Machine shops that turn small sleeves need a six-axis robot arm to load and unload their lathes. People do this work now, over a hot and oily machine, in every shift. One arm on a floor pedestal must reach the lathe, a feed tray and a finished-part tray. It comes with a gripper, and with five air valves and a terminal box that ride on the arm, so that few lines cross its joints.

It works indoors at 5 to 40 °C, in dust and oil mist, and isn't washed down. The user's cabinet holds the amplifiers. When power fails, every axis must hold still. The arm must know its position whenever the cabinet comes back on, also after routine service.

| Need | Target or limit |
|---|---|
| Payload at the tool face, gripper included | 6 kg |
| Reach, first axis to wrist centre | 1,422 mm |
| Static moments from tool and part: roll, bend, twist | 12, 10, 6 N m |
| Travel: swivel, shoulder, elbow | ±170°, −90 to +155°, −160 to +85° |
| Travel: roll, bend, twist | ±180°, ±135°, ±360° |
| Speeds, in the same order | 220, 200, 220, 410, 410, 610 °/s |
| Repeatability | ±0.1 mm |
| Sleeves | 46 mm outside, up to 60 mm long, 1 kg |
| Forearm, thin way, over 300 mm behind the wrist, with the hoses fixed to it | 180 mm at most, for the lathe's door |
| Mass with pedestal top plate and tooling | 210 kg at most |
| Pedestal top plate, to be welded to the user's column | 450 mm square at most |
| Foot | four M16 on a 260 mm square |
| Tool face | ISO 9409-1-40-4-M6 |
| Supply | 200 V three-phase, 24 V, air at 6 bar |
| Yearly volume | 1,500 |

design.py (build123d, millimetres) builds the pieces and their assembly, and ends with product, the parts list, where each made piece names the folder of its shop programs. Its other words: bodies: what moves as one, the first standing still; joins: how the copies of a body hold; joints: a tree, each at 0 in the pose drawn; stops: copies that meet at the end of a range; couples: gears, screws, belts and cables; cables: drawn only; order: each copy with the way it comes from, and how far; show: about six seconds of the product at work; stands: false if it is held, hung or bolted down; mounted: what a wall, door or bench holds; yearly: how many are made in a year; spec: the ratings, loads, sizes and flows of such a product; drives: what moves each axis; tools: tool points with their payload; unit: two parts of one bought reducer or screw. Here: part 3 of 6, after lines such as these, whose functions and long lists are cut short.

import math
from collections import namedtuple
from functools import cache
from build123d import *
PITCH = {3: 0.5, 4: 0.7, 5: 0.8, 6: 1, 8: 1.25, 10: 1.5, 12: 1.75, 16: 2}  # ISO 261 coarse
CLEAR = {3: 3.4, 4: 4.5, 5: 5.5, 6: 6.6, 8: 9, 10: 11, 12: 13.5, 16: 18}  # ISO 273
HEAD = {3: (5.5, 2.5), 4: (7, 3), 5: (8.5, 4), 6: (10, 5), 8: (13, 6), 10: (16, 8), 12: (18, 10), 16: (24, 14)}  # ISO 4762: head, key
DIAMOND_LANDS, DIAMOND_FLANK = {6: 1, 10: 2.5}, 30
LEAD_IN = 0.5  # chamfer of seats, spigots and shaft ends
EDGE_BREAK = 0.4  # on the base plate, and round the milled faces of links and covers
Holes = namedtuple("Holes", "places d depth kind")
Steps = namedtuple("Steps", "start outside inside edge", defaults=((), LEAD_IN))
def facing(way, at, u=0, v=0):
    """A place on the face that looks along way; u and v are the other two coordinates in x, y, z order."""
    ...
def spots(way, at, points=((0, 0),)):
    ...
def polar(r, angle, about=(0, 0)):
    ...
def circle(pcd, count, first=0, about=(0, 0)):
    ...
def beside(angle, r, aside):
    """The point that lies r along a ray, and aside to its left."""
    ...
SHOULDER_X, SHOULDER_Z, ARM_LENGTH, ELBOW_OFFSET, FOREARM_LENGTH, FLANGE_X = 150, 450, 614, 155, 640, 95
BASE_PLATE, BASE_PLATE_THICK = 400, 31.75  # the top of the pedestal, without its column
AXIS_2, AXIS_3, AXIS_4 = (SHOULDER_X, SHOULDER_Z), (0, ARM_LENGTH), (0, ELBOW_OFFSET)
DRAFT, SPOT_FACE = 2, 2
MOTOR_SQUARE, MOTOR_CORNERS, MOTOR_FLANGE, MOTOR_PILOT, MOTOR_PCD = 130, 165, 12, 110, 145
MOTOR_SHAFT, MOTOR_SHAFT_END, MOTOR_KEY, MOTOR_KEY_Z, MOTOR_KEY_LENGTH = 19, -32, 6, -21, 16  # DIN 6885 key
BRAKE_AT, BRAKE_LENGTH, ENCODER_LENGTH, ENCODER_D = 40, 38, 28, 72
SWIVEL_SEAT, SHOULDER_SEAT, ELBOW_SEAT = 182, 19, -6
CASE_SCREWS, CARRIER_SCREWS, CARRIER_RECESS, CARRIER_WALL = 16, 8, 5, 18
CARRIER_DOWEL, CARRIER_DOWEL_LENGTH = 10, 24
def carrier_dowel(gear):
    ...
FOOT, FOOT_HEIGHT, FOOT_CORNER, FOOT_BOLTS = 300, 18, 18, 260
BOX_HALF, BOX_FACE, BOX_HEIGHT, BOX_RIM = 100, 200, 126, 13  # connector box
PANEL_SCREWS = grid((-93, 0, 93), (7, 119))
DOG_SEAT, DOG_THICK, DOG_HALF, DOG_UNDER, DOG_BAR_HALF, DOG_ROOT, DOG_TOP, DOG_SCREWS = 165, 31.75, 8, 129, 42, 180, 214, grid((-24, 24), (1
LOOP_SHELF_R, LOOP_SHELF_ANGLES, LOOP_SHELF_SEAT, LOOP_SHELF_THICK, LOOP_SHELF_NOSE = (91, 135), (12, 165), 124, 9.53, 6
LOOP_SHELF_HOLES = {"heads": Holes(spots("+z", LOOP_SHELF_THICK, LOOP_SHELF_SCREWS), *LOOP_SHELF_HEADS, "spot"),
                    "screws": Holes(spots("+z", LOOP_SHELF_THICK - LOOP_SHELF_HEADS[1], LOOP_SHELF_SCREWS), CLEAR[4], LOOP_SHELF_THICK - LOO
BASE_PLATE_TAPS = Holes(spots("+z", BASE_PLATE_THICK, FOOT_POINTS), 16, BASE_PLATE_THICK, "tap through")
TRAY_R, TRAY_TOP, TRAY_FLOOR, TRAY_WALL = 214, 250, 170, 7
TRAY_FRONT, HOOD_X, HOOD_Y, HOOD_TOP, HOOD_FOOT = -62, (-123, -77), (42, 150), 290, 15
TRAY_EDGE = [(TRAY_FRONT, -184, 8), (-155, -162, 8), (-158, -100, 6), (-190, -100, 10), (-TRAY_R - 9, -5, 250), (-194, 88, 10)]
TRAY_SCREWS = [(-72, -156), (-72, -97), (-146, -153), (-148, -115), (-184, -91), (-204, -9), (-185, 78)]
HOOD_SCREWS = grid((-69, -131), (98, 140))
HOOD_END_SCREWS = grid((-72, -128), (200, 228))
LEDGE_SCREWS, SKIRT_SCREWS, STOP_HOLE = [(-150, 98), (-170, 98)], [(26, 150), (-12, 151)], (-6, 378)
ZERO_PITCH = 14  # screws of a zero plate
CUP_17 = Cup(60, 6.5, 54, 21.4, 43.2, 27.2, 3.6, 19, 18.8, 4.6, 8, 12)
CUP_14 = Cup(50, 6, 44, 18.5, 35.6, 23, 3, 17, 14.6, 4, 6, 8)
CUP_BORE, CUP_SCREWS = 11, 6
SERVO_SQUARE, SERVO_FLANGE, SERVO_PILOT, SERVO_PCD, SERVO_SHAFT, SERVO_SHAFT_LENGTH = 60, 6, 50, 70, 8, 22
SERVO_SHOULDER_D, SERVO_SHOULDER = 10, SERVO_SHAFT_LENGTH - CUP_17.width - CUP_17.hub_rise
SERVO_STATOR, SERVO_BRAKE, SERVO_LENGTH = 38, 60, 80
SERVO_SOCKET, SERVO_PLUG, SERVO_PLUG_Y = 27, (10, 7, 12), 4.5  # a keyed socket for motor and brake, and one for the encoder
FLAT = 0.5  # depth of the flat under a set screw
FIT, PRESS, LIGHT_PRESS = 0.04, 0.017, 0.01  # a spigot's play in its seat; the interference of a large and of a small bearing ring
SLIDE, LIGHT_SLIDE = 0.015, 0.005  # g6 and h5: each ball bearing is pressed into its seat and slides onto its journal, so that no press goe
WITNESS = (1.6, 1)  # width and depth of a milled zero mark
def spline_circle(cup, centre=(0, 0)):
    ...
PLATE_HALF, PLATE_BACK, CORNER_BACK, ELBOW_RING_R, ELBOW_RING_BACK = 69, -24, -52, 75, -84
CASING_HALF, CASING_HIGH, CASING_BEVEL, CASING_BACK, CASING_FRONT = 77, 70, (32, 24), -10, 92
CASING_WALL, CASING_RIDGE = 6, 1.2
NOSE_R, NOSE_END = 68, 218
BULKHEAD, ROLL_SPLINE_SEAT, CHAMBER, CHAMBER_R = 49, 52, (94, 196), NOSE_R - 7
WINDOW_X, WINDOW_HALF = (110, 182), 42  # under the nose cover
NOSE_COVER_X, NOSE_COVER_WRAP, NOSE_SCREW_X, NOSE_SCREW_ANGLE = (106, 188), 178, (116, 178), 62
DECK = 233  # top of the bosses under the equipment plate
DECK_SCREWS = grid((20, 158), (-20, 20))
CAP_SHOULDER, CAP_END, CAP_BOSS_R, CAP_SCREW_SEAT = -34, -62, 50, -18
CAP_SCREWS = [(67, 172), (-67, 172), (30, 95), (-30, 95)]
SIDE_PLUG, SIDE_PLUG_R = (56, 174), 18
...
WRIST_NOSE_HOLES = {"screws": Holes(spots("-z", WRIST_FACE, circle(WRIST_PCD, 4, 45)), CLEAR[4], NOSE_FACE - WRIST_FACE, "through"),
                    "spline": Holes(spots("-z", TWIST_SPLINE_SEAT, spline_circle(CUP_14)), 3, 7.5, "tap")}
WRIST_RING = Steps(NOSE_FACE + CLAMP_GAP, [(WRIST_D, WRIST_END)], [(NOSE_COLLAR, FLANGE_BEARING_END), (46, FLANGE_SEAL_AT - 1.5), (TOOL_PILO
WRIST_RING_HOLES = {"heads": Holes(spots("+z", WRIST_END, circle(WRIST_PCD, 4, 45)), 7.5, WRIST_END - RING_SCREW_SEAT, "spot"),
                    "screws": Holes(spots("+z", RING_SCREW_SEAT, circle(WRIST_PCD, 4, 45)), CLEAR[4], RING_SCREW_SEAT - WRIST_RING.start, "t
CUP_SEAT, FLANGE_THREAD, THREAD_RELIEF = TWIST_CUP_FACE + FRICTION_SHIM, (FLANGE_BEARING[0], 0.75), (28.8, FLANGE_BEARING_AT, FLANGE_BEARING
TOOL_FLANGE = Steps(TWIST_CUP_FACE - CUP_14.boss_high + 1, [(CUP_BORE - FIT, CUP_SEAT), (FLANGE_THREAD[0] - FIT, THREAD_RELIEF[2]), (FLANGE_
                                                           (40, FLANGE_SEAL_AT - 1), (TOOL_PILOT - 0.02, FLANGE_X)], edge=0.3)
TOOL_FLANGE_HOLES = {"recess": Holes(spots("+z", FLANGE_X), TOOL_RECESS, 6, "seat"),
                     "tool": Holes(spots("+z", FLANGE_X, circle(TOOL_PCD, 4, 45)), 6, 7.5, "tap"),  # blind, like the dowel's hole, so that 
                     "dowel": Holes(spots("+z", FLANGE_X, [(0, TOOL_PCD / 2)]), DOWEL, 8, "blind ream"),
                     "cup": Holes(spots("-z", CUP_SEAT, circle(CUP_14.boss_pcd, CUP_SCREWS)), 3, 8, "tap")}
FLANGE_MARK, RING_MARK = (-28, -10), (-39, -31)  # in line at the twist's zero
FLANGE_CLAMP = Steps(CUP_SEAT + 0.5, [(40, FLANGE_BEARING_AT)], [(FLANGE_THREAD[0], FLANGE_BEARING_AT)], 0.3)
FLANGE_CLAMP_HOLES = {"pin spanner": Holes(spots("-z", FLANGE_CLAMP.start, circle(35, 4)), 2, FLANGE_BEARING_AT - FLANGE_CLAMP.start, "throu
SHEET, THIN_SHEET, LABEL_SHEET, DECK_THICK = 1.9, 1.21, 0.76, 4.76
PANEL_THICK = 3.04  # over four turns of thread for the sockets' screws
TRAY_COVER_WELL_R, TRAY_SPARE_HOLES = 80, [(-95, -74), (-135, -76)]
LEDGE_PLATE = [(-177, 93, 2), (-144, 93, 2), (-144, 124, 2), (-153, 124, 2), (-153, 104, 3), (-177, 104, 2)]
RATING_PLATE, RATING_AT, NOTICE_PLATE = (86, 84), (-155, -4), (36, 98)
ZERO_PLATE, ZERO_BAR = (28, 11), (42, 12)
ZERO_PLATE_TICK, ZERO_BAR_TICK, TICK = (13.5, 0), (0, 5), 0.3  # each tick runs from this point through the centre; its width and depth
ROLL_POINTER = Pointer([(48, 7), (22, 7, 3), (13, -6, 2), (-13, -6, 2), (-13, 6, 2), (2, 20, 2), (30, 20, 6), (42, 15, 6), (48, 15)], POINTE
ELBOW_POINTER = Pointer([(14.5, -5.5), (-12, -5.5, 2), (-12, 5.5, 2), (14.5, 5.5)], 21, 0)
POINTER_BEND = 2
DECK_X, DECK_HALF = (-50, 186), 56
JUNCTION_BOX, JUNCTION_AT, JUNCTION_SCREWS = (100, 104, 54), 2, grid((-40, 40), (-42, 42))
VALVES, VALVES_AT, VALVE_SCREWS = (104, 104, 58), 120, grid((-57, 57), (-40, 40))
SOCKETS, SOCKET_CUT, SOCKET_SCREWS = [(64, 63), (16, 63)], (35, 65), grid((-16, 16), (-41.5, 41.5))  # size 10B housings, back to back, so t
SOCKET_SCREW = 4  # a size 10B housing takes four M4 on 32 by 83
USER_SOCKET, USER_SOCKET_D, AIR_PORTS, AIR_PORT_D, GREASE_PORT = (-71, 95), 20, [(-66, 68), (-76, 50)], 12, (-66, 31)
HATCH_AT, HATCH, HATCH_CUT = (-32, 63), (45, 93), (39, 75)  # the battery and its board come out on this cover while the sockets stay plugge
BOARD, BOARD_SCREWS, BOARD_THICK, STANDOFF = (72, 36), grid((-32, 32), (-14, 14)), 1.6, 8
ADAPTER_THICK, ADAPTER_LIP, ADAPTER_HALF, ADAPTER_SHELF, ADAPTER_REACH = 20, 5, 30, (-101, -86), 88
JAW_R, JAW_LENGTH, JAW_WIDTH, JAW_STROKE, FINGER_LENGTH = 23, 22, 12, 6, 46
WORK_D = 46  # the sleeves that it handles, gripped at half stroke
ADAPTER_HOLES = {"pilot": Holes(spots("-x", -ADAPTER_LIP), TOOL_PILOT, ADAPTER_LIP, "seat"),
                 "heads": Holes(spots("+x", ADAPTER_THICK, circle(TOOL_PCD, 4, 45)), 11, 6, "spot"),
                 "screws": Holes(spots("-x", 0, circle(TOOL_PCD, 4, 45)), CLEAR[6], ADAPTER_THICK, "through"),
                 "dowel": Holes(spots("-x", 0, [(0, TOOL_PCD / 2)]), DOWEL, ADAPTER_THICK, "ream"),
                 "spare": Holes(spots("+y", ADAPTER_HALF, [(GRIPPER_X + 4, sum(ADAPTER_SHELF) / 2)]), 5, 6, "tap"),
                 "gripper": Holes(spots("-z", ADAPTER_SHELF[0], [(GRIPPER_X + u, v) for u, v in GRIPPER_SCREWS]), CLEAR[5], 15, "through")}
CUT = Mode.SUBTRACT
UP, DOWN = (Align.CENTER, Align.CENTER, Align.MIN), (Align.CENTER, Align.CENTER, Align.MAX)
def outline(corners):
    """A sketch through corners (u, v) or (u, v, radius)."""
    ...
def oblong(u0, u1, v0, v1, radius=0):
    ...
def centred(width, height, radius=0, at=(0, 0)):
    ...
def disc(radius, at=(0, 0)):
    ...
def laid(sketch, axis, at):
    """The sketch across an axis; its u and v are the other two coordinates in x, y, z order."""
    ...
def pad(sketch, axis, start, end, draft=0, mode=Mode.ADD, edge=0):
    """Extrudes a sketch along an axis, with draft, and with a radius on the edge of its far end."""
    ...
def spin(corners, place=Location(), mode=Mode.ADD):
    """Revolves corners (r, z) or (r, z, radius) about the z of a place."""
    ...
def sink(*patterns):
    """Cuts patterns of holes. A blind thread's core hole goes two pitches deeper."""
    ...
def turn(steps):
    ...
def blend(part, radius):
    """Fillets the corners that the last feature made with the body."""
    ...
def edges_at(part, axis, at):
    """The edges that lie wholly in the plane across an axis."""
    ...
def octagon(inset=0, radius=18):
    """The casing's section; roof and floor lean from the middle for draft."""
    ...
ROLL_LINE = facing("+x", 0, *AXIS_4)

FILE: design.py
@cache
def elbow_skin():
    with BuildPart() as housing:
        pad(octagon(), "x", CASING_BACK, CASING_FRONT + 8)
        spin([(60, CASING_FRONT + 9), (NOSE_R + 2, CASING_FRONT - 1, 8), (84, CASING_FRONT - 6, 12), (104, CASING_FRONT - 36), (110, CASING_FRONT + 9)], ROLL_LINE, CUT)
        spin([(0, 80), (NOSE_R, 80), (NOSE_R, NOSE_END - 12, 16), (NOSE_R - 8, NOSE_END), (0, NOSE_END)], ROLL_LINE * Rot(0, 0, 90))
        blend(housing, 5)
        pad(outline([(-9, 100), (-9, 80, 10), (-44, 56), (64, 30), (68, 74, 20), (82, 100)]), "y", ELBOW_SEAT - 2, -62, DRAFT, edge=6)  # web between the two axes
        spin([(0, ELBOW_SEAT - 1), (PLATE_HALF - 2, ELBOW_SEAT - 1), (PLATE_HALF - 2, PLATE_BACK + 2), (ELBOW_RING_R - 1, PLATE_BACK - 2), (ELBOW_RING_R - 1, -46), (ELBOW_RING_R + 1, -48, 2),
              (ELBOW_RING_R, -66, 3), (ELBOW_RING_R - 2, -69), (ELBOW_RING_R - 2.5, ELBOW_RING_BACK), (0, ELBOW_RING_BACK)], facing("+y", 0) * Rot(0, 0, -90))
        pad(centred(2 * PLATE_HALF, 2 * PLATE_HALF, 16), "y", ELBOW_SEAT, PLATE_BACK)
        for centre in circle(MOTOR_PCD + 4, 4, 45):
            pad(centred(31, 31, 14, centre), "y", PLATE_BACK + 1, CORNER_BACK, DRAFT, edge=4)
        pad(Rot(0, 0, ELBOW_LUG) * oblong(ELBOW_RING_R - 9, ELBOW_LUG_R, -9, 9, 4), "y", *ELBOW_LUG_Y, DRAFT)
        pad(outline([(-PLATE_HALF + 1, 26), (-PLATE_HALF + 1, 67, 5), (-26, 67), (-26, 26)]), "y", PLATE_BACK + 1, -62, edge=3)  # both rear corners are square blocks
        pad(outline([(-PLATE_HALF + 0.5, -26), (-PLATE_HALF + 0.5, 0.5 - PLATE_HALF, 8), (-40, 0.5 - PLATE_HALF), (-40, -26)]), "y", PLATE_BACK + 1, CORNER_BACK - 2, edge=3)
        upper, lower = [[beside(angle, r, side * ELBOW_DOG_ASIDE) for r in ELBOW_DOG_R] for angle, side in ELBOW_DOG_FLANKS]
        nose = [(*upper[1], 3), (*lower[1], 3)]
        pad(outline([upper[0], *nose, lower[0]]), "y", *ELBOW_DOG_Y)  # the dog, on a bracket between ring and casing
        pad(outline([*BRACKET_BACK, *BRACKET_FRONT, (lower[1][0] - 3, lower[1][1] + 1), (68, 8)]), "y", ELBOW_DOG_Y[0], 1 - CASING_HALF)
        pad(disc(SIDE_PLUG_R, SIDE_PLUG), "y", CASING_HALF - 1, CASING_HALF + 6, 5, edge=2)
        blend(housing, 2)
        pad(centred(34, 14, 4, (POINTER_AT[0] - 3, POINTER_AT[1])), "y", 60, POINTER_FACE, DRAFT)
        for x in sorted({x for x, y in DECK_SCREWS}):
            pad(outline([(x - 11, -31, 10), (x + 11, -31, 10), (x + 12, 0), (x + 11, 31, 10), (x - 11, 31, 10), (x - 12, 0)]), "z", 210, DECK)
    return housing.part


@cache
def casing_room():
    with BuildSketch() as section:
        add(octagon(CASING_WALL, 12))
        with Locations(*CAP_SCREWS):
            Circle(8, mode=CUT)
    with BuildPart() as room:
        pad(section.sketch, "x", CASING_BACK - 5, BULKHEAD + 2)
        pad(disc(42, AXIS_4), "x", BULKHEAD, BULKHEAD + 2, mode=CUT)
        (start, root, radius), end = BOSS_FLARE, BULKHEAD + 2
        spin([(0, start), (root - 3, start), (root, end, radius), (root + radius, end), (root + radius, end + 1), (0, end + 1)], facing("+x", 0, *CAP_SCREWS[-1]) * Rot(0, 0, -90), CUT)
    return room.part


@cache
def nose_room():
    with BuildPart() as room:
        spin([(0, CHAMBER[0]), (CHAMBER_R, CHAMBER[0], 1.5), (CHAMBER_R, CHAMBER[1], 6), (0, CHAMBER[1])], ROLL_LINE)
        pad(oblong(COIL_X[0] - 20, COIL_X[0] + 12, -15, 15), "z", ELBOW_OFFSET + COIL_ROOF, ELBOW_OFFSET + NOSE_R, mode=CUT)  # land for the coil's clip
        pad(oblong(*WINDOW_X, -WINDOW_HALF, WINDOW_HALF, 10), "z", ELBOW_OFFSET, ELBOW_OFFSET - NOSE_R - 1)
    return room.part


def make_elbow_housing():
    with BuildPart() as housing:
        add(elbow_skin())
        add([casing_room(), nose_room()], mode=CUT)
        sink(*ELBOW_HOLES.values(), *CASING_HOLES.values())
    return housing.part


def cap_notch(centre):
    """From a screw of the rear cap out to the nearest side."""
    dy, dz = (math.copysign(20, centre[0]), 0) if abs(centre[0]) > CAP_BOSS_R else (0, -20)
    return centred(CAP_NOTCH + abs(dy), CAP_NOTCH + abs(dz), CAP_NOTCH / 2, (centre[0] + dy / 2, centre[1] + dz / 2))


@cache
def rear_cap_skin():
    with BuildPart() as cap:
        pad(octagon(), "x", CASING_BACK, CAP_SHOULDER, 13, edge=4)
        spin([(0, CAP_END), (CAP_BOSS_R, CAP_END, 6), (CAP_BOSS_R + 1.5, CAP_SHOULDER - 0.5, 4), (CAP_BOSS_R + 8, CAP_SHOULDER + 0.3), (0, CAP_SHOULDER + 0.3)], ROLL_LINE)
    return cap.part


@cache
def rear_cap_casting():
    with BuildPart() as room:
        loft([laid(octagon(5, 13), "x", CASING_BACK + 0.1), laid(octagon(10, 9), "x", CAP_SHOULDER + 4)])
        spin([(0, CAP_END + 4), (CAP_BOSS_R - 5, CAP_END + 4, 3), (CAP_BOSS_R - 4, CAP_SHOULDER + 5), (0, CAP_SHOULDER + 5)], ROLL_LINE)
        for centre in CAP_SCREWS:
            spin([(0, CAP_SHOULDER), (11, CAP_SHOULDER), (10, CASING_BACK + 1), (0, CASING_BACK + 1)], facing("+x", 0, *centre), CUT)
    with BuildPart() as cap:
        add(rear_cap_skin())
        add(room.part, mode=CUT)
    return cap.part


def make_rear_cap():
    with BuildPart() as cap:
        add(rear_cap_casting())
        for centre in CAP_SCREWS:
            pad(cap_notch(centre), "x", CAP_SCREW_SEAT, CAP_END, mode=CUT)
        sink(*CAP_HOLES.values())
    return cap.part


@cache
def forearm_skin():
    side = oblong(FOREARM_BACK - FOREARM_R, FOREARM_R, -FOREARM_R, FOREARM_R, FOREARM_R)
    flange = NECK_START + NECK_FLANGE
    with BuildPart() as forearm:
        for y in (CHEEK_OUTER, -CHEEK_OUTER):
            pad(side, "y", 0, y, 1.1)
            pad(disc(5.5, TWIST_COVER_SCREWS[1]), "y", 0, y, 1.1)
        spin([(0, NECK_START), (NECK_R, NECK_START), (NECK_R, flange, 1.5), (NECK_TUBE_R, flange), (NECK_TUBE_R, -342, 25), (NECK_R + 2, -318, 25), (NECK_R + 3, FOREARM_BACK), (0, FOREARM_BACK)],
             facing("+x", 0) * Rot(0, 0, 90))
        rib = outline([(-NECK_RIB / 2 - 2, 0), (-NECK_RIB / 2, 1 - NECK_R, 5), (NECK_RIB / 2, 1 - NECK_R, 5), (NECK_RIB / 2 + 2, 0), (NECK_RIB / 2, NECK_R - 1, 5), (-NECK_RIB / 2, NECK_R - 1, 5)])
        for angle in (0, 90):
            pad(Rot(0, 0, angle) * rib, "x", flange - 3, -305)
            blend(forearm, 1.5)
    return forearm.part


@cache
def motor_bay():
    with BuildPart() as bay:
        pad(oblong(*MOTOR_BAY_X, -MOTOR_BAY_HALF, MOTOR_BAY_HALF, 8), "y", -BEND_RAILS - 5, CHEEK_OUTER + 5)
        pad(centred(44, 80, 8), "x", MOTOR_BAY_X[0] + 14, MOTOR_BAY_X[1] - 2)  # the walls are cored thin between their rims
    return bay.part


def bend_rails():
    return centred(*BEND_RAILS_SIZE, 4, (BEND_RAILS_X, 0))


def neck_seat(side):
    """The pocket behind the neck's flange in which a screw's washer lies."""
    return oblong(NECK_SEAT, NECK_SEAT + NECK_SEAT_WIDTH, *sorted(side * v for v in NECK_SEAT_SPAN), NECK_SEAT_WIDTH / 2)


def make_forearm():
    with BuildPart() as seats:
        for side in (1, -1):
            pad(neck_seat(side), "y", NECK_SEAT_FLOOR, NECK_R + 1)
    with BuildPart() as forearm:
        add(forearm_skin())
        add([Rot(angle, 0, 0) * seats.part for angle in range(0, 360, 90)], mode=CUT)
        pad(bend_rails(), "y", -CHEEK_OUTER, -BEND_RAILS)
        add(motor_bay(), mode=CUT)
        pad(outline(FORK_ROOT), "y", -CHEEK_INNER, CHEEK_INNER, mode=CUT)
        pad(centred(*TWIST_LEDGE_SIZE, 8, (TWIST_LEDGE_X, 0)), "y", TWIST_LEDGE, CHEEK_OUTER, mode=CUT)
        sink(*FOREARM_HOLES.values())
    return forearm.part


@cache
def wrist_body_casting():
    with BuildPart() as body:
        pad(disc(WRIST_R), "y", -WRIST_HALF, WRIST_HALF)
        pad(centred(WRIST_FLATS + 3, WRIST_FLATS + 3, 26), "x", 0, WRIST_FACE, 1.6)
        pad(disc(2 * WRIST_R), "y", -WRIST_HALF, WRIST_HALF, mode=Mode.INTERSECT)
    return body.part


def make_wrist_body():
    with BuildPart() as body:
        add(wrist_body_casting())
        sink(*WRIST_HOLES.values())
    return body.part

# ---------------------------------------------------------------- turned pieces

def turned(steps, holes=None, flats=(), across_flats=False, groove=None, mark=None):
    with BuildPart() as piece:
        turn(steps)
        if across_flats:
            pad(centred(WRIST_FLATS, WRIST_FLATS), "z", steps.start, steps.outside[-1][1], mode=Mode.INTERSECT)
        if groove:
            ring(groove[0], 2 * groove[0], *groove[1:], CUT)
        if mark:
            pad(oblong(-WITNESS[0] / 2, WITNESS[0] / 2, *mark, WITNESS[0] / 2), "z", steps.outside[-1][1], steps.outside[-1][1] - WITNESS[1], mode=CUT)
        for z, d in flats:
            pad(oblong(d / 2 - FLAT, d, -d, d), "z", z - FLAT_WIDTH / 2, z + FLAT_WIDTH / 2, mode=CUT)
        sink(*(holes or {}).values())
    return piece.part


def make_roll_adapter():
    return turned(ROLL_ADAPTER, ROLL_ADAPTER_HOLES)


def roll_slot():
    """The wrist's cables enter the shaft here."""
    return centred(*ROLL_SLOT[::-1], ROLL_SLOT[1] / 2, (0, ROLL_SLOT_Z))


def make_roll_shaft():
    with BuildPart() as shaft:
        turn(ROLL_SHAFT)
        pad(oblong(-20, 20, *ROLL_FLAT_Z), "x", ROLL_FLAT, 20, mode=CUT)
        pad(roll_slot(), "x", 0, 20, mode=CUT)
        fillet(edges_at(shaft, "x", ROLL_FLAT).filter_by(lambda e: abs((e @ 0).Y) < ROLL_SLOT[1] / 2 + 0.1), ROLL_SLOT_EDGE)
        pad(centred(WITNESS[0], 30, 0, (0, ROLL_SHAFT_END)), "x", NECK_R - WITNESS[1], NECK_R + 1, mode=CUT)  # the pointer stands on it at the roll's zero
        sink(*ROLL_SHAFT_HOLES.values())
    return shaft.part


def make_coil_drum():
    out = COIL_DRUM_R + 2
    with BuildSketch() as window:
        add(outline([(0, 0), polar(out, DRUM_NOSE_ANGLE), (out, -out), (out, ROLL_SLOT[1] / 2), (0, ROLL_SLOT[1] / 2)]))
        add(disc(DRUM_NOSE_R, polar(DRUM_NOSE_AT, DRUM_NOSE_ANGLE)), mode=CUT)
    with BuildPart() as drum:
        turn(COIL_DRUM)
        for cut in (window.sketch, oblong(-10, 10, -out, -DRUM_FLAT)):
            pad(cut, "z", DRUM_WINDOW_Z, CHAMBER[1], mode=CUT)
        sink(COIL_DRUM_HOLE)
    return drum.part


def make_roll_clamp():
    return turned(ROLL_CLAMP, ROLL_CLAMP_HOLES)


def make_nose_ring():
    return turned(NOSE_RING, NOSE_RING_HOLES)


def make_bend_housing():
    return turned(BEND_HOUSING, BEND_HOUSING_HOLES)


def make_bend_cap():
    return turned(BEND_CAP, BEND_CAP_HOLES)


def make_bend_shaft():
    return turned(BEND_SHAFT, flats=BEND_SHAFT_FLATS, groove=BEND_SHAFT_GROOVE)


def make_cross_sleeve():
    return turned(SLEEVE, SLEEVE_HOLES)


def make_cross_shaft():
    return turned(CROSS_SHAFT, flats=CROSS_SHAFT_FLATS)


def make_twist_carrier():
    return turned(TWIST_CARRIER, TWIST_CARRIER_HOLES)


def make_twist_shaft():
    return turned(TWIST_SHAFT, flats=TWIST_SHAFT_FLATS, groove=TWIST_SHAFT_GROOVE)


def make_twist_spacer():
    return turned(TWIST_SPACER)


def make_wrist_nose():
    return turned(WRIST_NOSE, WRIST_NOSE_HOLES, across_flats=True)


def make_wrist_ring():
    return turned(WRIST_RING, WRIST_RING_HOLES, across_flats=True, mark=RING_MARK)


def make_tool_flange():
    return turned(TOOL_FLANGE, TOOL_FLANGE_HOLES, groove=THREAD_RELIEF, mark=FLANGE_MARK)


def make_flange_clamp():
    return turned(FLANGE_CLAMP, FLANGE_CLAMP_HOLES)


# ---------------------------------------------------------------- sheet pieces

def pierced(shape, *patterns):
    """A flat shape less patterns of round holes, each (diameter, centres)."""
    with BuildSketch() as blank:
        add(shape)
        for d, centres in patterns:
            with Locations(*centres):
                Circle(d / 2, mode=CUT)
    return blank.sketch


def plate(blank, thickness, *patterns):
    with BuildPart() as piece:
        extrude(blank, thickness, dir=(0, 0, 1))
        sink(*patterns)
    return piece.part


def base_plate_blank():
    return centred(BASE_PLATE, BASE_PLATE, 4)


def make_base_plate():
    with BuildPart() as top:
        extrude(base_plate_blank(), BASE_PLATE_THICK)
        chamfer(edges_at(top, "z", 0) + edges_at(top, "z", BASE_PLATE_THICK), EDGE_BREAK)
        sink(BASE_PLATE_TAPS)
    return top.part


def loop_shelf_blank():
    with BuildSketch() as blank:
        Circle(LOOP_SHELF_R[1])
        Circle(LOOP_SHELF_R[0], mode=CUT)
        first, last = LOOP_SHELF_ANGLES
        add(outline([(0, 0), *(polar(FOOT, angle) for angle in (first, (first + last) / 2, last))]), mode=Mode.INTERSECT)
    return blank.sketch


def make_loop_shelf():
    with BuildPart() as shelf:
        extrude(loop_shelf_blank(), LOOP_SHELF_THICK)
        fillet(edges_at(shelf, "z", LOOP_SHELF_THICK).filter_by(GeomType.LINE), LOOP_SHELF_NOSE)  # the sleeves ride up on both ends
        sink(*LOOP_SHELF_HOLES.values())
    return shelf.part


def tray_cover_blank():
    shape = outline([*TRAY_EDGE, (HOOD_X[0] + 4, 88, 2), (HOOD_X[0] + 4, HOOD_Y[0] + 6, 4), (TRAY_FRONT - 12, HOOD_Y[0] + 6), (TRAY_FRONT, 0)])
    return pierced(shape, (2 * TRAY_COVER_WELL_R, [(0, 0)]), (CLEAR[5], TRAY_SCREWS), (5, TRAY_SPARE_HOLES))


def make_tray_cover():
    return plate(tray_cover_blank(), SHEET)


def ledge_plate_blank():
    return pierced(outline(LEDGE_PLATE), (CLEAR[4], LEDGE_SCREWS))


def make_ledge_plate():
    return plate(ledge_plate_blank(), PANEL_THICK)


HOOD_MIDDLE, HOOD_HALF, HOOD_HEIGHT = sum(HOOD_X) / 2, (HOOD_X[1] - HOOD_X[0]) / 2, HOOD_TOP - TRAY_TOP
HOOD_FEET_FROM, HOOD_APRON, HOOD_GAP, HOOD_RELIEF, BEND_R = 90, -62, 4, 6, 1.5


def make_cable_hood():
    """A hat over the motors' plugs in the tray; z = 0 is the tray's rim."""
    t, r, w, h, foot = THIN_SHEET, BEND_R, HOOD_HALF, HOOD_HEIGHT, HOOD_HALF + HOOD_FOOT
    back, front = HOOD_Y[0] + r + t, HOOD_Y[1] - r
    half = [(w, h, r + t), (w, t, r), (foot, t), (foot, 0), (w - t, 0, r + t), (w - t, h - t, r)]
    with BuildPart() as hood:
        pad(outline(half + [(-c[0], *c[1:]) for c in half[::-1]]), "y", back, front)
        pad(oblong(-foot, foot, 0, HOOD_GAP), "y", back, HOOD_FEET_FROM, mode=CUT)
        pad(outline([(HOOD_Y[0], HOOD_GAP), (HOOD_Y[0], h, r + t), (HOOD_Y[1] + t, h, r + t), (HOOD_Y[1] + t, 0), (HOOD_Y[1], 0), (HOOD_Y[1], h - t, r), (HOOD_Y[0] + t, h - t, r), (HOOD_Y[0] + t, HOOD_GAP)]), "x", r + t - w, w - r - t)
        apron = [(w, h - HOOD_RELIEF), (w, 0), (foot, 0), (foot, HOOD_APRON, 4)]
        pad(outline(apron + [(-c[0], *c[1:]) for c in apron[::-1]]), "y", HOOD_Y[1], HOOD_Y[1] + t)
        sink(HOOD_FEET_HOLES, Holes(spots("+y", HOOD_Y[1] + t, [(x - HOOD_MIDDLE, z - TRAY_TOP) for x, z in HOOD_END_SCREWS]), CLEAR[4], t, "through"))
    return hood.part


HOOD_FEET_HOLES = Holes(spots("-z", 0, [(x - HOOD_MIDDLE, y) for x, y in HOOD_SCREWS]), CLEAR[4], THIN_SHEET, "through")
LEAD_EXIT_X, LEAD_EXIT_ANGLE, LEAD_EXIT_D = 125, 22, 20  # the leads of motor 3 leave here
LEAD_GROMMET = Pos(LEAD_EXIT_X, *AXIS_4) * Rot(180 + LEAD_EXIT_ANGLE, 0, 0) * Pos(0, 0, NOSE_R) * Rot(0, 0, -90)


def make_nose_cover():
    with BuildSketch() as arc:
        Circle(NOSE_R + THIN_SHEET)
        Circle(NOSE_R, mode=CUT)
        add(outline([(0, 0), polar(200, -90 - NOSE_COVER_WRAP / 2), (0, -200), polar(200, -90 + NOSE_COVER_WRAP / 2)]), mode=Mode.INTERSECT)
    with BuildPart() as cover:
        pad(arc.sketch, "x", *NOSE_COVER_X)
        for d, places in ((CLEAR[4], NOSE_SCREWS), (LEAD_EXIT_D, [LEAD_GROMMET])):
            sink(Holes([Pos(0, 0, -ELBOW_OFFSET) * p * Pos(0, 0, 2) for p in places], d, 4, "through"))
    return cover.part


def about(centre, points):
    return [(centre[0] + u, centre[1] + v) for u, v in points]


SOCKET_POINTS = [p for centre in SOCKETS for p in about(centre, SOCKET_SCREWS)]
USER_POINTS = about(USER_SOCKET, circle(30, 4, 45))
HATCH_POINTS = about(HATCH_AT, SOCKET_SCREWS)
PANEL_TAPS = {"harness sockets": Holes(spots("+z", PANEL_THICK, SOCKET_POINTS), SOCKET_SCREW, PANEL_THICK, "tap through"),
              "user socket and hatch": Holes(spots("+z", PANEL_THICK, USER_POINTS + HATCH_POINTS), 3, PANEL_THICK, "tap through")}
STANDOFF_HOLE = 4.2


def connector_panel_blank():
    with BuildSketch() as blank:
        add(oblong(-BOX_HALF, BOX_HALF, 1, BOX_HEIGHT, 6))
        add([centred(*SOCKET_CUT, 2, centre) for centre in SOCKETS], mode=CUT)
        add(centred(*HATCH_CUT, 2, HATCH_AT), mode=CUT)
    return pierced(blank.sketch, (CLEAR[4], PANEL_SCREWS), (USER_SOCKET_D, [USER_SOCKET]), (AIR_PORT_D + 0.3, [*AIR_PORTS, GREASE_PORT]))


def battery_cover_blank():
    return pierced(centred(*HATCH, 4), (CLEAR[3], SOCKET_SCREWS), (STANDOFF_HOLE, [p[::-1] for p in BOARD_SCREWS]))


def make_battery_cover():
    return plate(battery_cover_blank(), SHEET)


def make_connector_panel():
    return plate(connector_panel_blank(), PANEL_THICK, *PANEL_TAPS.values())


MOTOR_PLATE_TAPS = Holes(spots("+z", MOTOR_PLATE_THICK, circle(SERVO_PCD, 4, 45)), 4, MOTOR_PLATE_THICK, "tap through")


def motor_plate_blank():
    with BuildSketch() as blank:
        RectangleRounded(*MOTOR_PLATE, 8)
        Circle(SERVO_PILOT / 2 + 0.15, mode=CUT)
        with Locations(*about(((BELT_TAKE_UP - BELT_SLACKEN) / 2, 0), MOTOR_PLATE_SCREWS)):
            SlotCenterToCenter(BELT_SLACKEN + BELT_TAKE_UP, CLEAR[4], mode=CUT)
    return blank.sketch


def make_motor_plate():
    return plate(motor_plate_blank(), MOTOR_PLATE_THICK, MOTOR_PLATE_TAPS)


JUNCTION_POINTS, VALVE_POINTS = about((JUNCTION_AT, 0), JUNCTION_SCREWS), about((VALVES_AT, 0), VALVE_SCREWS)
DECK_TAPS = Holes(spots("+z", DECK_THICK, JUNCTION_POINTS + VALVE_POINTS), 4, DECK_THICK, "tap through")
SUNK_HEAD = 11.2  # ISO 10642 M5


def equipment_plate_blank():
    return oblong(*DECK_X, -DECK_HALF, DECK_HALF, 2)


def make_equipment_plate():
    with BuildPart() as deck:
        add(plate(equipment_plate_blank(), DECK_THICK, DECK_TAPS))
        with Locations(*spots("+z", DECK_THICK, DECK_SCREWS)):
            CounterSinkHole(CLEAR[5] / 2, SUNK_HEAD / 2, counter_sink_angle=90)
    return deck.part


def zero_plate_blank():
    return pierced(centred(*ZERO_PLATE, 2), (CLEAR[3], circle(ZERO_PITCH, 2)))


def zero_bar_blank():
    return pierced(centred(*ZERO_BAR, 2), (CLEAR[3], circle(2 * ZERO_PITCH, 2)))


def pointer_leg(pointer):
    """Its corners as (v, depth under the foot)."""
    low, high = pointer.foot[0][1], pointer.foot[-1][1]
    return [(high, POINTER_BEND), (high, pointer.leg - 7), (pointer.tip + 0.5, pointer.leg), (pointer.tip - 0.5, pointer.leg), (low, pointer.leg - 7), (low, POINTER_BEND)]


def bent_pointer(pointer):
    (knee, low), (_, high), r = pointer.foot[0], pointer.foot[-1], POINTER_BEND
    with BuildPart() as piece:
        add(plate(pierced(outline(pointer.foot), (CLEAR[3], circle(ZERO_PITCH, 2))), SHEET))
        revolve(laid(oblong(low, high, 0, SHEET), "x", knee), Axis((knee, 0, -r), (0, 1, 0)), 90)
        pad(outline([(v, -depth) for v, depth in pointer_leg(pointer)]), "x", knee + r, knee + r + SHEET)
    return piece.part


def ticked(blank, end):
    with BuildPart() as mark:
        add(plate(blank, SHEET))
        pad(centred(*(2 * v or TICK for v in end)), "z", SHEET, SHEET - TICK, mode=CUT)
    return mark.part


def cup_washer_blank(cup):
    return pierced(disc(cup.boss / 2), (9.5, [(0, 0)]), (CLEAR[3], circle(cup.boss_pcd, CUP_SCREWS)))


def make_large_cup_washer():
    return plate(cup_washer_blank(CUP_17), SHEET)


def make_small_cup_washer():
    return plate(cup_washer_blank(CUP_14), SHEET)


def make_zero_plate():
    return ticked(zero_plate_blank(), ZERO_PLATE_TICK)


def make_zero_bar():
    return ticked(zero_bar_blank(), ZERO_BAR_TICK)


def make_roll_pointer():
    return bent_pointer(ROLL_POINTER)


def make_elbow_pointer():
    return bent_pointer(ELBOW_POINTER)


DOG_HOLES = Holes(spots("+z", DOG_THICK, DOG_SCREWS), CLEAR[12], DOG_THICK, "through")


def swivel_dog_blank():
    half = [(DOG_HALF, DOG_UNDER, 2), (DOG_HALF, DOG_ROOT, 4), (DOG_BAR_HALF, DOG_ROOT, 4), (DOG_BAR_HALF, DOG_TOP, 4)]
    return outline(half + [(-c[0], *c[1:]) for c in half[::-1]])


def make_swivel_dog():
    return plate(swivel_dog_blank(), DOG_THICK, DOG_HOLES)


def rating_plate_blank():
    return centred(*RATING_PLATE, 3)


def notice_plate_blank():
    return centred(*NOTICE_PLATE, 2)


def make_rating_plate():
    return plate(rating_plate_blank(), LABEL_SHEET)


def make_notice_plate():
    return plate(notice_plate_blank(), LABEL_SHEET)


def make_battery_board():
    return plate(pierced(centred(*BOARD), (3.2, BOARD_SCREWS)), BOARD_THICK)


# ---------------------------------------------------------------- tooling

GUSSET_HALF, GUSSET_TOP = 9, -30
ADAPTER_ANGLE = [(-ADAPTER_LIP, ADAPTER_HALF), (-ADAPTER_LIP, ADAPTER_SHELF[0]), (ADAPTER_REACH, ADAPTER_SHELF[0]), (ADAPTER_REACH, ADAPTER_SHELF[1]), (ADAPTER_THICK, ADAPTER_SHELF[1], 4.5), (ADAPTER_THICK, ADAPTER_HALF)]
ADAPTER_GUSSET = [*ADAPTER_ANGLE[:4], (ADAPTER_REACH - 6, ADAPTER_SHELF[1], 10), (ADAPTER_THICK, GUSSET_TOP, 10), ADAPTER_ANGLE[-1]]
ADAPTER_NOSE = [(ADAPTER_REACH - 24, ADAPTER_HALF), (ADAPTER_REACH, ADAPTER_HALF - 16)]
FINGER_FOOT, FINGER_WIDTH, FINGER_REACH, FINGER_SCREWS = 8, 18, 46, [(-7, 0), (7, 0)]
GRIP_FACE, PRONG = WORK_D / 2 - JAW_R, 22
FINGER_LEAD = (2.5, 8)  # the open fingers find a sleeve that stands 5 aside
FINGER_SIDE = [(-JAW_LENGTH / 2, 0), (-JAW_LENGTH / 2, -FINGER_FOOT), (GRIP_FACE, -FINGER_FOOT, 4), (GRIP_FACE, FINGER_LEAD[1] - FINGER_LENGTH), (GRIP_FACE + FINGER_LEAD[0], -FINGER_LENGTH),
               (GRIP_FACE + PRONG, -FINGER_LENGTH), (GRIP_FACE + PRONG, -20, 4), (FINGER_REACH, -20), (FINGER_REACH, 0)]
FINGER_HOLES = Holes(spots("+z", 0, FINGER_SCREWS), CLEAR[3], FINGER_FOOT, "through")
FINGER_HEAD_WAY = Holes(spots("-z", -FINGER_LENGTH, FINGER_SCREWS[1:]), 6.5, FINGER_LENGTH - FINGER_FOOT, "spot")
FINGER_STOP, STOP_BOLT = Holes(spots("+z", 0, [(FINGER_REACH - 6, 0)]), 5, 20, "tap through"), 45


def make_tool_adapter():
    half, low = ADAPTER_HALF, ADAPTER_SHELF[0]
    with BuildPart() as adapter:
        pad(outline(ADAPTER_ANGLE), "y", -half, half)
        pad(outline(ADAPTER_GUSSET), "y", -GUSSET_HALF, GUSSET_HALF)
        pad(outline([(-half, low), (half, low), (half, half, half), (-half, half, half)]), "x", -ADAPTER_LIP, ADAPTER_REACH, mode=Mode.INTERSECT)
        for side in (1, -1):
            pad(outline([(x, side * y) for x, y in (*ADAPTER_NOSE, (ADAPTER_REACH, half))]), "z", *ADAPTER_SHELF, mode=CUT)
        sink(*ADAPTER_HOLES.values())
    return adapter.part


def make_finger():
    with BuildPart() as finger:
        pad(outline(FINGER_SIDE), "y", -FINGER_WIDTH / 2, FINGER_WIDTH / 2)
        sink(FINGER_HOLES, FINGER_HEAD_WAY, FINGER_STOP)
    return finger.part


# ---------------------------------------------------------------- bought parts

def tapped(way, at, points, d, depth):
    return Holes(spots(way, at, points), d, depth, "tap through")


def threads(*patterns):
    """The tapped holes among the patterns, as product lists them."""
    return [{"male": False, "d": h.d, "pitch": PITCH[h.d], "from": list(p.position), "to": list((p * Pos(0, 0, -h.depth)).position)}
            for h in patterns if h.kind.startswith("tap") for p in h.places]


def thread(male, d, pitch, start, end):
    return [{"male": male, "d": d, "pitch": pitch, "from": start, "to": end}]


def ring(inside, outside, low, high, mode=Mode.ADD):
    spin([(inside / 2, low), (outside / 2, low), (outside / 2, high), (inside / 2, high)], mode=mode)


def hexagon(across):
    return outline(circle(across / math.cos(math.pi / 6), 6))


@cache
def cap_screw(d, length):
    head, key = HEAD[d]
    with BuildPart() as screw:
        spin([(0, -length), (d / 2 - 0.3, -length), (d / 2, 0.3 - length), (d / 2, 0), (head / 2, 0), (head / 2, 0.9 * d), (head / 2 - 0.1 * d, d), (0, d)])
        pad(hexagon(key), "z", d, 0.45 * d, mode=CUT)
    return screw.part


def make_sunk_screw():
    with BuildPart() as screw:
        spin([(0, -12), (2.5, -12), (2.5, 2.5 - SUNK_HEAD / 2), (SUNK_HEAD / 2, 0), (0, 0)])
        pad(hexagon(3), "z", 0, -2, mode=CUT)
    return screw.part


SET_SCREW = 4


def grub_screw(d, length):
    with BuildPart() as screw:
        Cylinder(d / 2, length, align=DOWN)
        pad(hexagon(d / 2), "z", 0, -d / 2, mode=CUT)
    return screw.part


def make_foot_washer():
    with BuildPart() as washer:
        ring(17, 30, 0, 3)
    return washer.part


def dowel(d, length):
    return turned(Steps(0, [(d, length)]))


def diamond_pin(d, length):
    """A p6 shank, and a head that is relieved to two lands, on its y axis."""
    land, slope = DIAMOND_LANDS[d], math.tan(math.radians(DIAMOND_FLANK))
    tip = (math.sqrt(d ** 2 - land ** 2) + land / slope) / 2
    waist = tip * slope
    with BuildPart() as pin:
        turn(Steps(0, [(d + PRESS, length / 2), (d - SLIDE, length)]))
        pad(disc(d) - outline([(waist, 0), (0, tip), (-waist, 0), (0, -tip)]), "z", length / 2, length, mode=CUT)
    return pin.part


def make_stop_bolt():
    with BuildPart() as bolt:
        Cylinder(2.5, STOP_BOLT, align=DOWN)
        pad(hexagon(8), "z", 0, 3.5)
    return bolt.part


O_RING_CORD, O_RING_GROOVE, MOTOR_O_RING_Z, CASE_O_RING_Z = 2, (1.6, 2.6), -4, -40  # groove: depth, width
POWER_PLUG, ENCODER_PLUG = (68, 20), (47, 93)  # where the sockets' threads begin: out from the axis, and behind the stator
SOCKET_FLANGE, POWER_OUTLET, ENCODER_OUTLET = 2, (30, 15), (20, 38)  # where a lead enters each angled plug: aside, and along it
ROTOR_THREAD = tapped("-z", MOTOR_SHAFT_END, [(0, 0)], 6, 18)


def o_ring(bore):
    with BuildPart() as seal:
        Torus(bore / 2 - O_RING_GROOVE[0] + O_RING_CORD / 2, O_RING_CORD / 2)
    return seal.part


def o_ring_groove(bore, z):
    ring(bore - 2 * O_RING_GROOVE[0], bore + 1, z - O_RING_GROOVE[1] / 2, z + O_RING_GROOVE[1] / 2, CUT)


def motor_socket(r, x, z):
    """A threaded socket on its square flange with four screws."""
    pad(centred(2.8 * r + 2, 2.8 * r + 2, 3, (0, z)), "x", x - SOCKET_FLANGE, x)
    pad(disc(r, (0, z)), "x", x, x + 7)
    for centre in circle(3.3 * r, 4, 45, (0, z)):
        pad(disc(2.3, centre), "x", x, x + 1.8, edge=0.8)

def motor_frame(stack):
    with BuildSketch() as flange:
        Rectangle(MOTOR_SQUARE, MOTOR_SQUARE)
        Circle(MOTOR_CORNERS / 2, mode=Mode.INTERSECT)
    with BuildSketch() as shield:
        Rectangle(MOTOR_SQUARE - 3, MOTOR_SQUARE - 3)
        Circle(73, mode=Mode.INTERSECT)
        with PolarLocations(MOTOR_PCD / 2 + 4, 4, 45):
            Circle(13, mode=CUT)
    with BuildSketch() as ribbed:
        Circle(62)
        for u in (-33, -25, 25, 33):
            add([centred(4, MOTOR_SQUARE - 5, 0, (u, 0)), centred(MOTOR_SQUARE - 5, 4, 0, (0, u))])
    with BuildPart() as frame:
        extrude(flange.sketch, MOTOR_FLANGE)
        pad(ribbed.sketch, "z", MOTOR_FLANGE, stack - 8)
        pad(shield.sketch, "z", stack - 8, stack)
        pad(disc(60), "z", stack, stack + BRAKE_AT, 2)
        pad(disc(MOTOR_PILOT / 2 - 0.02), "z", 0, -7, edge=LEAD_IN)
        o_ring_groove(MOTOR_PILOT, MOTOR_O_RING_Z)
        pad(centred(40, 34, 4, (0, stack + POWER_PLUG[1])), "x", 50, POWER_PLUG[0] - SOCKET_FLANGE)
        motor_socket(10, POWER_PLUG[0], stack + POWER_PLUG[1])
        spin([(0, -7), (10.04, -7), (10.04, 12), (56, 12), (56, stack + 24), (10.04, stack + 24), (10.04, stack + BRAKE_AT), (0, stack + BRAKE_AT)], mode=CUT)
        sink(Holes(spots("+z", MOTOR_FLANGE, circle(MOTOR_PCD, 4, 45)), CLEAR[8], MOTOR_FLANGE, "through"))
    return frame.part


def motor_stator(stack):
    with BuildPart() as stator:
        ring(66, 112, 20, stack + 14)
        ring(72, 104, 13, stack + 21)
    return stator.part


def key_outline():
    return centred(MOTOR_KEY, MOTOR_KEY_LENGTH, MOTOR_KEY / 2, (0, MOTOR_KEY_Z))


def motor_rotor(stack):
    with BuildPart() as rotor:
        turn(Steps(MOTOR_SHAFT_END, [(MOTOR_SHAFT, -7), (20, 12.1), (26, 20), (64.6, stack + 14), (26, stack + 23.9), (20, stack + BRAKE_AT + 2), (84, stack + BRAKE_AT + 7), (12, stack + 86), (44, stack + 88)]))
        pad(key_outline(), "x", MOTOR_SHAFT / 2 - 3.5, MOTOR_SHAFT, mode=CUT)
        sink(ROTOR_THREAD)
    return rotor.part


def make_motor_brake():
    with BuildSketch() as finned:
        Circle(52)
        with PolarLocations(53.5, 24):
            Rectangle(8, 5)
    with BuildPart() as brake:
        extrude(finned.sketch, 26)
        pad(disc(48), "z", 26, BRAKE_LENGTH - 4, edge=3)
        pad(disc(41), "z", 26, BRAKE_LENGTH)
        for centre in circle(90, 4, 45):
            pad(disc(5.5, centre), "z", 26, BRAKE_LENGTH)
            pad(disc(3.5, centre), "z", BRAKE_LENGTH, BRAKE_LENGTH + 3, edge=0.8)
            pad(Pos(*centre) * hexagon(3), "z", BRAKE_LENGTH + 3, BRAKE_LENGTH + 1, mode=CUT)
        spin([(0, 0), (43, 0), (43, 7.2), (6.5, 7.2), (6.5, BRAKE_LENGTH), (0, BRAKE_LENGTH)], mode=CUT)
    return brake.part


def make_motor_encoder():
    with BuildPart() as encoder:
        pad(disc(ENCODER_D / 2 + 1), "z", 0, ENCODER_LENGTH, DRAFT, edge=2.5)
        pad(oblong(20, ENCODER_PLUG[0] - SOCKET_FLANGE, -17, 17, 3), "z", 2, ENCODER_LENGTH - 0.5)
        motor_socket(8, ENCODER_PLUG[0], ENCODER_PLUG[1] - BRAKE_AT - BRAKE_LENGTH)
        pad(disc(30), "z", 0, ENCODER_LENGTH - 8, mode=CUT)
    return encoder.part


def make_power_plug():
    with BuildPart() as plug:
        spin([(10, 0), (13, 0), (13, 9), (11, 10), (11, 24, 4), (0, 24), (0, 7.5), (10, 7.5)])
        spin([(0, 0), (7, 0), (7, 20), (8.5, 20), (8.5, POWER_OUTLET[0], 2), (0, POWER_OUTLET[0])], facing("+y", 0, 0, POWER_OUTLET[1]))
    return plug.part


def make_encoder_plug():
    with BuildPart() as plug:
        spin([(8, 0), (10.5, 0), (10.5, 12), (9, 13), (9, 20), (10, 21), (10, 28), (8.5, 29), (8.5, 47, 2), (0, 47), (0, 7.5), (8, 7.5)])
        spin([(0, 0), (5.5, 0), (5.5, 12), (6.5, 12), (6.5, ENCODER_OUTLET[0], 1.5), (0, ENCODER_OUTLET[0])], facing("+y", 0, 0, ENCODER_OUTLET[1]))
    return plug.part


def make_motor_key():
    with BuildPart() as key:
        pad(key_outline(), "x", MOTOR_SHAFT / 2 - 3.5, MOTOR_SHAFT / 2 + 2.5)
    return key.part


def carrier_flank(gear, gap):
    """Where carrier and case meet: two angular contact races, with the cycloid discs between them."""
    r = gear.carrier / 2 - 0.02 + gap
    return [(r, gear.back), (r, gear.back - 5 + gap), (r + 4, gear.back - 9 + gap), (r + 4, gear.face + 20 - gap), (r, gear.face + 16 - gap), (r, gear.face + 7)]


def reducer_case(gear):
    r, front = gear.pilot / 2 - 0.02, gear.seat - gear.flange
    with BuildPart() as case:
        spin([*carrier_flank(gear, 0.05), (r - 1, gear.face + 7), (r, gear.face + 8), (r, front), (gear.od / 2, front), (gear.od / 2, gear.seat), (r, gear.seat), (r, gear.back - 1), (r - 1, gear.back)])
        o_ring_groove(gear.pilot, CASE_O_RING_Z)
        sink(Holes(spots("+z", gear.seat, circle(gear.pcd, CASE_SCREWS, 180 / CASE_SCREWS)), CLEAR[gear.screw], gear.flange, "through"))
    return case.part


def carrier_threads(gear):
    return tapped("-z", gear.face, circle(gear.carrier_pcd, CARRIER_SCREWS), gear.carrier_screw, 20)


def reducer_carrier(gear):
    r = gear.carrier / 2 - 0.02
    with BuildPart() as carrier:
        spin([*carrier_flank(gear, 0)[:-1], (r, gear.face + 0.8), (r - 0.8, gear.face), (12, gear.face), (12, -42), (15.5, -40), (15.5, gear.back)])
        sink(carrier_threads(gear), Holes([carrier_dowel(gear) * facing("-z", gear.face)], CARRIER_DOWEL + 0.02, CARRIER_DOWEL_LENGTH / 2 + 1, "seat"))
    return carrier.part


INPUT_GEAR_END = -77


def make_input_gear():
    with BuildPart() as gear:
        turn(Steps(INPUT_GEAR_END, [(22, -66), (16, -38), (29, -10)], [(CLEAR[6], MOTOR_SHAFT_END), (MOTOR_SHAFT + 0.03, -10)]))
        pad(oblong(0, MOTOR_SHAFT / 2 + 2.8, -MOTOR_KEY / 2, MOTOR_KEY / 2), "z", MOTOR_SHAFT_END, -10, mode=CUT)
    return gear.part


def make_servo_stator():
    with BuildSketch() as body:
        RectangleRounded(SERVO_SQUARE, SERVO_SQUARE, 4)
        with GridLocations(SERVO_SQUARE, SERVO_SQUARE, 2, 2):
            RectangleRounded(20, 20, 4.5, mode=CUT)
    with BuildPart() as stator:
        pad(pierced(centred(SERVO_SQUARE, SERVO_SQUARE, 4), (CLEAR[4], circle(SERVO_PCD, 4, 45))), "z", 0, SERVO_FLANGE)
        pad(body.sketch, "z", SERVO_FLANGE, SERVO_STATOR)
        pad(disc(SERVO_PILOT / 2 - 0.02), "z", 0, -3)
        spin([(0, -3), (SERVO_SHOULDER_D / 2 + 0.04, -3), (SERVO_SHOULDER_D / 2 + 0.04, 6), (15.5, 6), (15.5, SERVO_STATOR - 6), (4.04, SERVO_STATOR - 6), (4.04, SERVO_STATOR), (0, SERVO_STATOR)], mode=CUT)
    return stator.part


SERVO_THREAD = tapped("-z", -SERVO_SHAFT_LENGTH, [(0, 0)], 3, 7)


def make_servo_rotor():
    with BuildPart() as rotor:
        turn(Steps(-SERVO_SHAFT_LENGTH, [(SERVO_SHAFT - 0.01, -SERVO_SHOULDER), (SERVO_SHOULDER_D, 6.1), (30, SERVO_STATOR - 6.1), (SERVO_SHAFT, SERVO_STATOR + 2), (42, SERVO_STATOR + 5), (6, SERVO_BRAKE + 4), (30, SERVO_BRAKE + 6)], edge=0.3))
        pad(oblong(SERVO_SHAFT / 2 - FLAT, 5, -4, 4), "z", -SERVO_SHAFT_LENGTH, -SERVO_SHOULDER, mode=CUT)
        sink(SERVO_THREAD)
    return rotor.part


def make_servo_brake():
    with BuildPart() as brake:
        spin([(22, SERVO_STATOR), (28, SERVO_STATOR), (28, SERVO_BRAKE), (3.5, SERVO_BRAKE), (3.5, SERVO_STATOR + 5.2), (22, SERVO_STATOR + 5.2)])
    return brake.part


def servo_contacts(y, grip):
    return centred(5 + grip, 9 + grip, 1, (y, SERVO_BRAKE + 1 + SERVO_PLUG[2] / 2))


def make_servo_plug():
    length, width, height = SERVO_PLUG
    with BuildPart() as plug:
        pad(oblong(-SERVO_SOCKET - length, -SERVO_SOCKET, -width / 2, width / 2, 0.5), "z", SERVO_BRAKE + 1, SERVO_BRAKE + 1 + height)
        pad(servo_contacts(0, 0.04), "x", -SERVO_SOCKET, 4.5 - SERVO_SOCKET)
    return plug.part


def make_coupler():
    """A mated pair of connectors along y, in its adhesive clip on z = 0."""
    r, half = COUPLER_D / 2, COUPLER_LENGTH / 2
    with BuildPart() as coupler:
        spin([(0, -half), (r - 2, -half), (r - 0.5, 6 - half), (r - 0.5, -5), (r, -5), (r, 3), (r - 0.5, 3), (r - 0.5, half - 4), (r - 2, half), (0, half)], facing("+y", 0, 0, COUPLER_RISE))
        pad(centred(14, 14, 1, (0, COUPLER_FOOT)), "z", 0, 2)
        pad(centred(6, 5, 0, (0, COUPLER_FOOT)), "z", 2, COUPLER_RISE)
        pad(disc(r + 0.7, (0, COUPLER_RISE)), "y", COUPLER_FOOT - 2.5, COUPLER_FOOT + 2.5)
    return coupler.part


def make_servo_encoder():
    with BuildPart() as encoder:
        spin([(17, SERVO_BRAKE), (20, SERVO_BRAKE), (20, SERVO_LENGTH, 2), (0, SERVO_LENGTH), (0, SERVO_BRAKE + 10), (17, SERVO_BRAKE + 10)])
        pad(oblong(-SERVO_SOCKET, -17.5, -9, 9, 1), "z", SERVO_BRAKE, SERVO_BRAKE + SERVO_PLUG[2] + 1)
        for y in (-SERVO_PLUG_Y, SERVO_PLUG_Y):
            pad(servo_contacts(y, 0), "x", -SERVO_SOCKET, 5 - SERVO_SOCKET, mode=CUT)
    return encoder.part


def circular_spline(cup):
    return turned(Steps(0, [(cup.od - 0.03, cup.width)], [(cup.pitch_d + 0.1, cup.width)], 0.3),
                  {"screws": Holes(spots("+z", cup.width, spline_circle(cup)), 3.5, cup.width, "through")})


def flexspline(cup):
    r, t, low, boss = 0.4965 * cup.pitch_d, 0.012 * cup.pitch_d, -cup.length, cup.boss / 2
    with BuildPart() as flex:
        spin([(CUP_BORE / 2, low), (boss, low), (boss, low + t / 2), (r - 4 * t, low + t / 2), (r - t / 2, low + 4 * t), (r - t / 2, -t), (r, 0), (r, cup.width), (r - 1.5 * t, cup.width),
              (r - 1.5 * t, low + 4.5 * t), (r - 4.5 * t, low + 1.5 * t), (boss, low + 1.5 * t), (boss, low + cup.boss_high), (CUP_BORE / 2, low + cup.boss_high)])
        sink(Holes(spots("-z", low, circle(cup.boss_pcd, CUP_SCREWS)), 3.5, cup.boss_high, "through"))
    return flex.part


def hub_thread(outside, bore, z):
    return tapped("+x", outside / 2, [(0, z)], 3, (outside - bore) / 2 + 0.5)


def two_threads(first):
    return first._replace(places=[Rot(0, 0, angle) * first.places[0] for angle in (0, 90)])


def generator_thread(cup):
    return two_threads(hub_thread(cup.hub, cup.bore, cup.width + cup.hub_rise / 2))


def wave_generator(cup):
    with BuildPart() as plug:
        turn(Steps(0, [(cup.pitch_d - 1.7, cup.width - 0.3), (cup.hub, cup.width + cup.hub_rise)], [(cup.bore + 0.01, cup.width + cup.hub_rise)], 0.3))
        ring(0.76 * cup.pitch_d, 0.88 * cup.pitch_d, cup.width - 2, cup.width, CUT)
        sink(generator_thread(cup))
    return plug.part


def bearing_ring(size, outer):
    """One ring; the rolling elements are drawn as a ridge on the inner one."""
    d, big, width = size
    wall, middle = (big - d) / 2, (big + d) / 4
    ridge = min(0.3 * wall, 0.4 * width) + 0.04 * outer
    seat, land = (big / 2, middle + 0.2 * wall) if outer else (d / 2, middle - 0.2 * wall)
    half = middle + ridge - land if outer else ridge
    race = [(land, width / 2 - half), *[(middle, width / 2 - half)] * (not outer), (middle + ridge, width / 2), *[(middle, width / 2 + half)] * (not outer), (land, width / 2 + half)]
    eased = seat + (-0.3 if outer else 0.3)
    with BuildPart() as piece:
        spin([(seat, 0.3), (eased, 0), (land, 0), *race, (land, width), (eased, width), (seat, width - 0.3)])
    return piece.part


def crossed_roller_ring(size, rollers, outer):
    """The row of rollers is drawn as a ridge on the inner ring; the outer ring is split."""
    (d, big, width), p, h = size, rollers[0] / 2, rollers[1] * math.sqrt(0.5)
    c, edge = width / 2, width / 20
    with BuildPart() as piece:
        if outer:
            spin([(p + 0.25, 0), (big / 2 - edge, 0), (big / 2, edge), (big / 2, width - edge), (big / 2 - edge, width), (p + 0.25, width), (p + 0.25, c + h), (p + 0.25 + h, c), (p + 0.25, c - h)])
            ring(big - 0.8, big + 1, 0.48 * width, 0.52 * width, CUT)
        else:
            spin([(d / 2, edge), (d / 2 + edge, 0), (p - 0.25, 0), (p - 0.25, c - h), (p, c - h), (p + h, c), (p, c + h), (p - 0.25, c + h), (p - 0.25, width), (d / 2 + edge, width), (d / 2, width - edge)])
    return piece.part
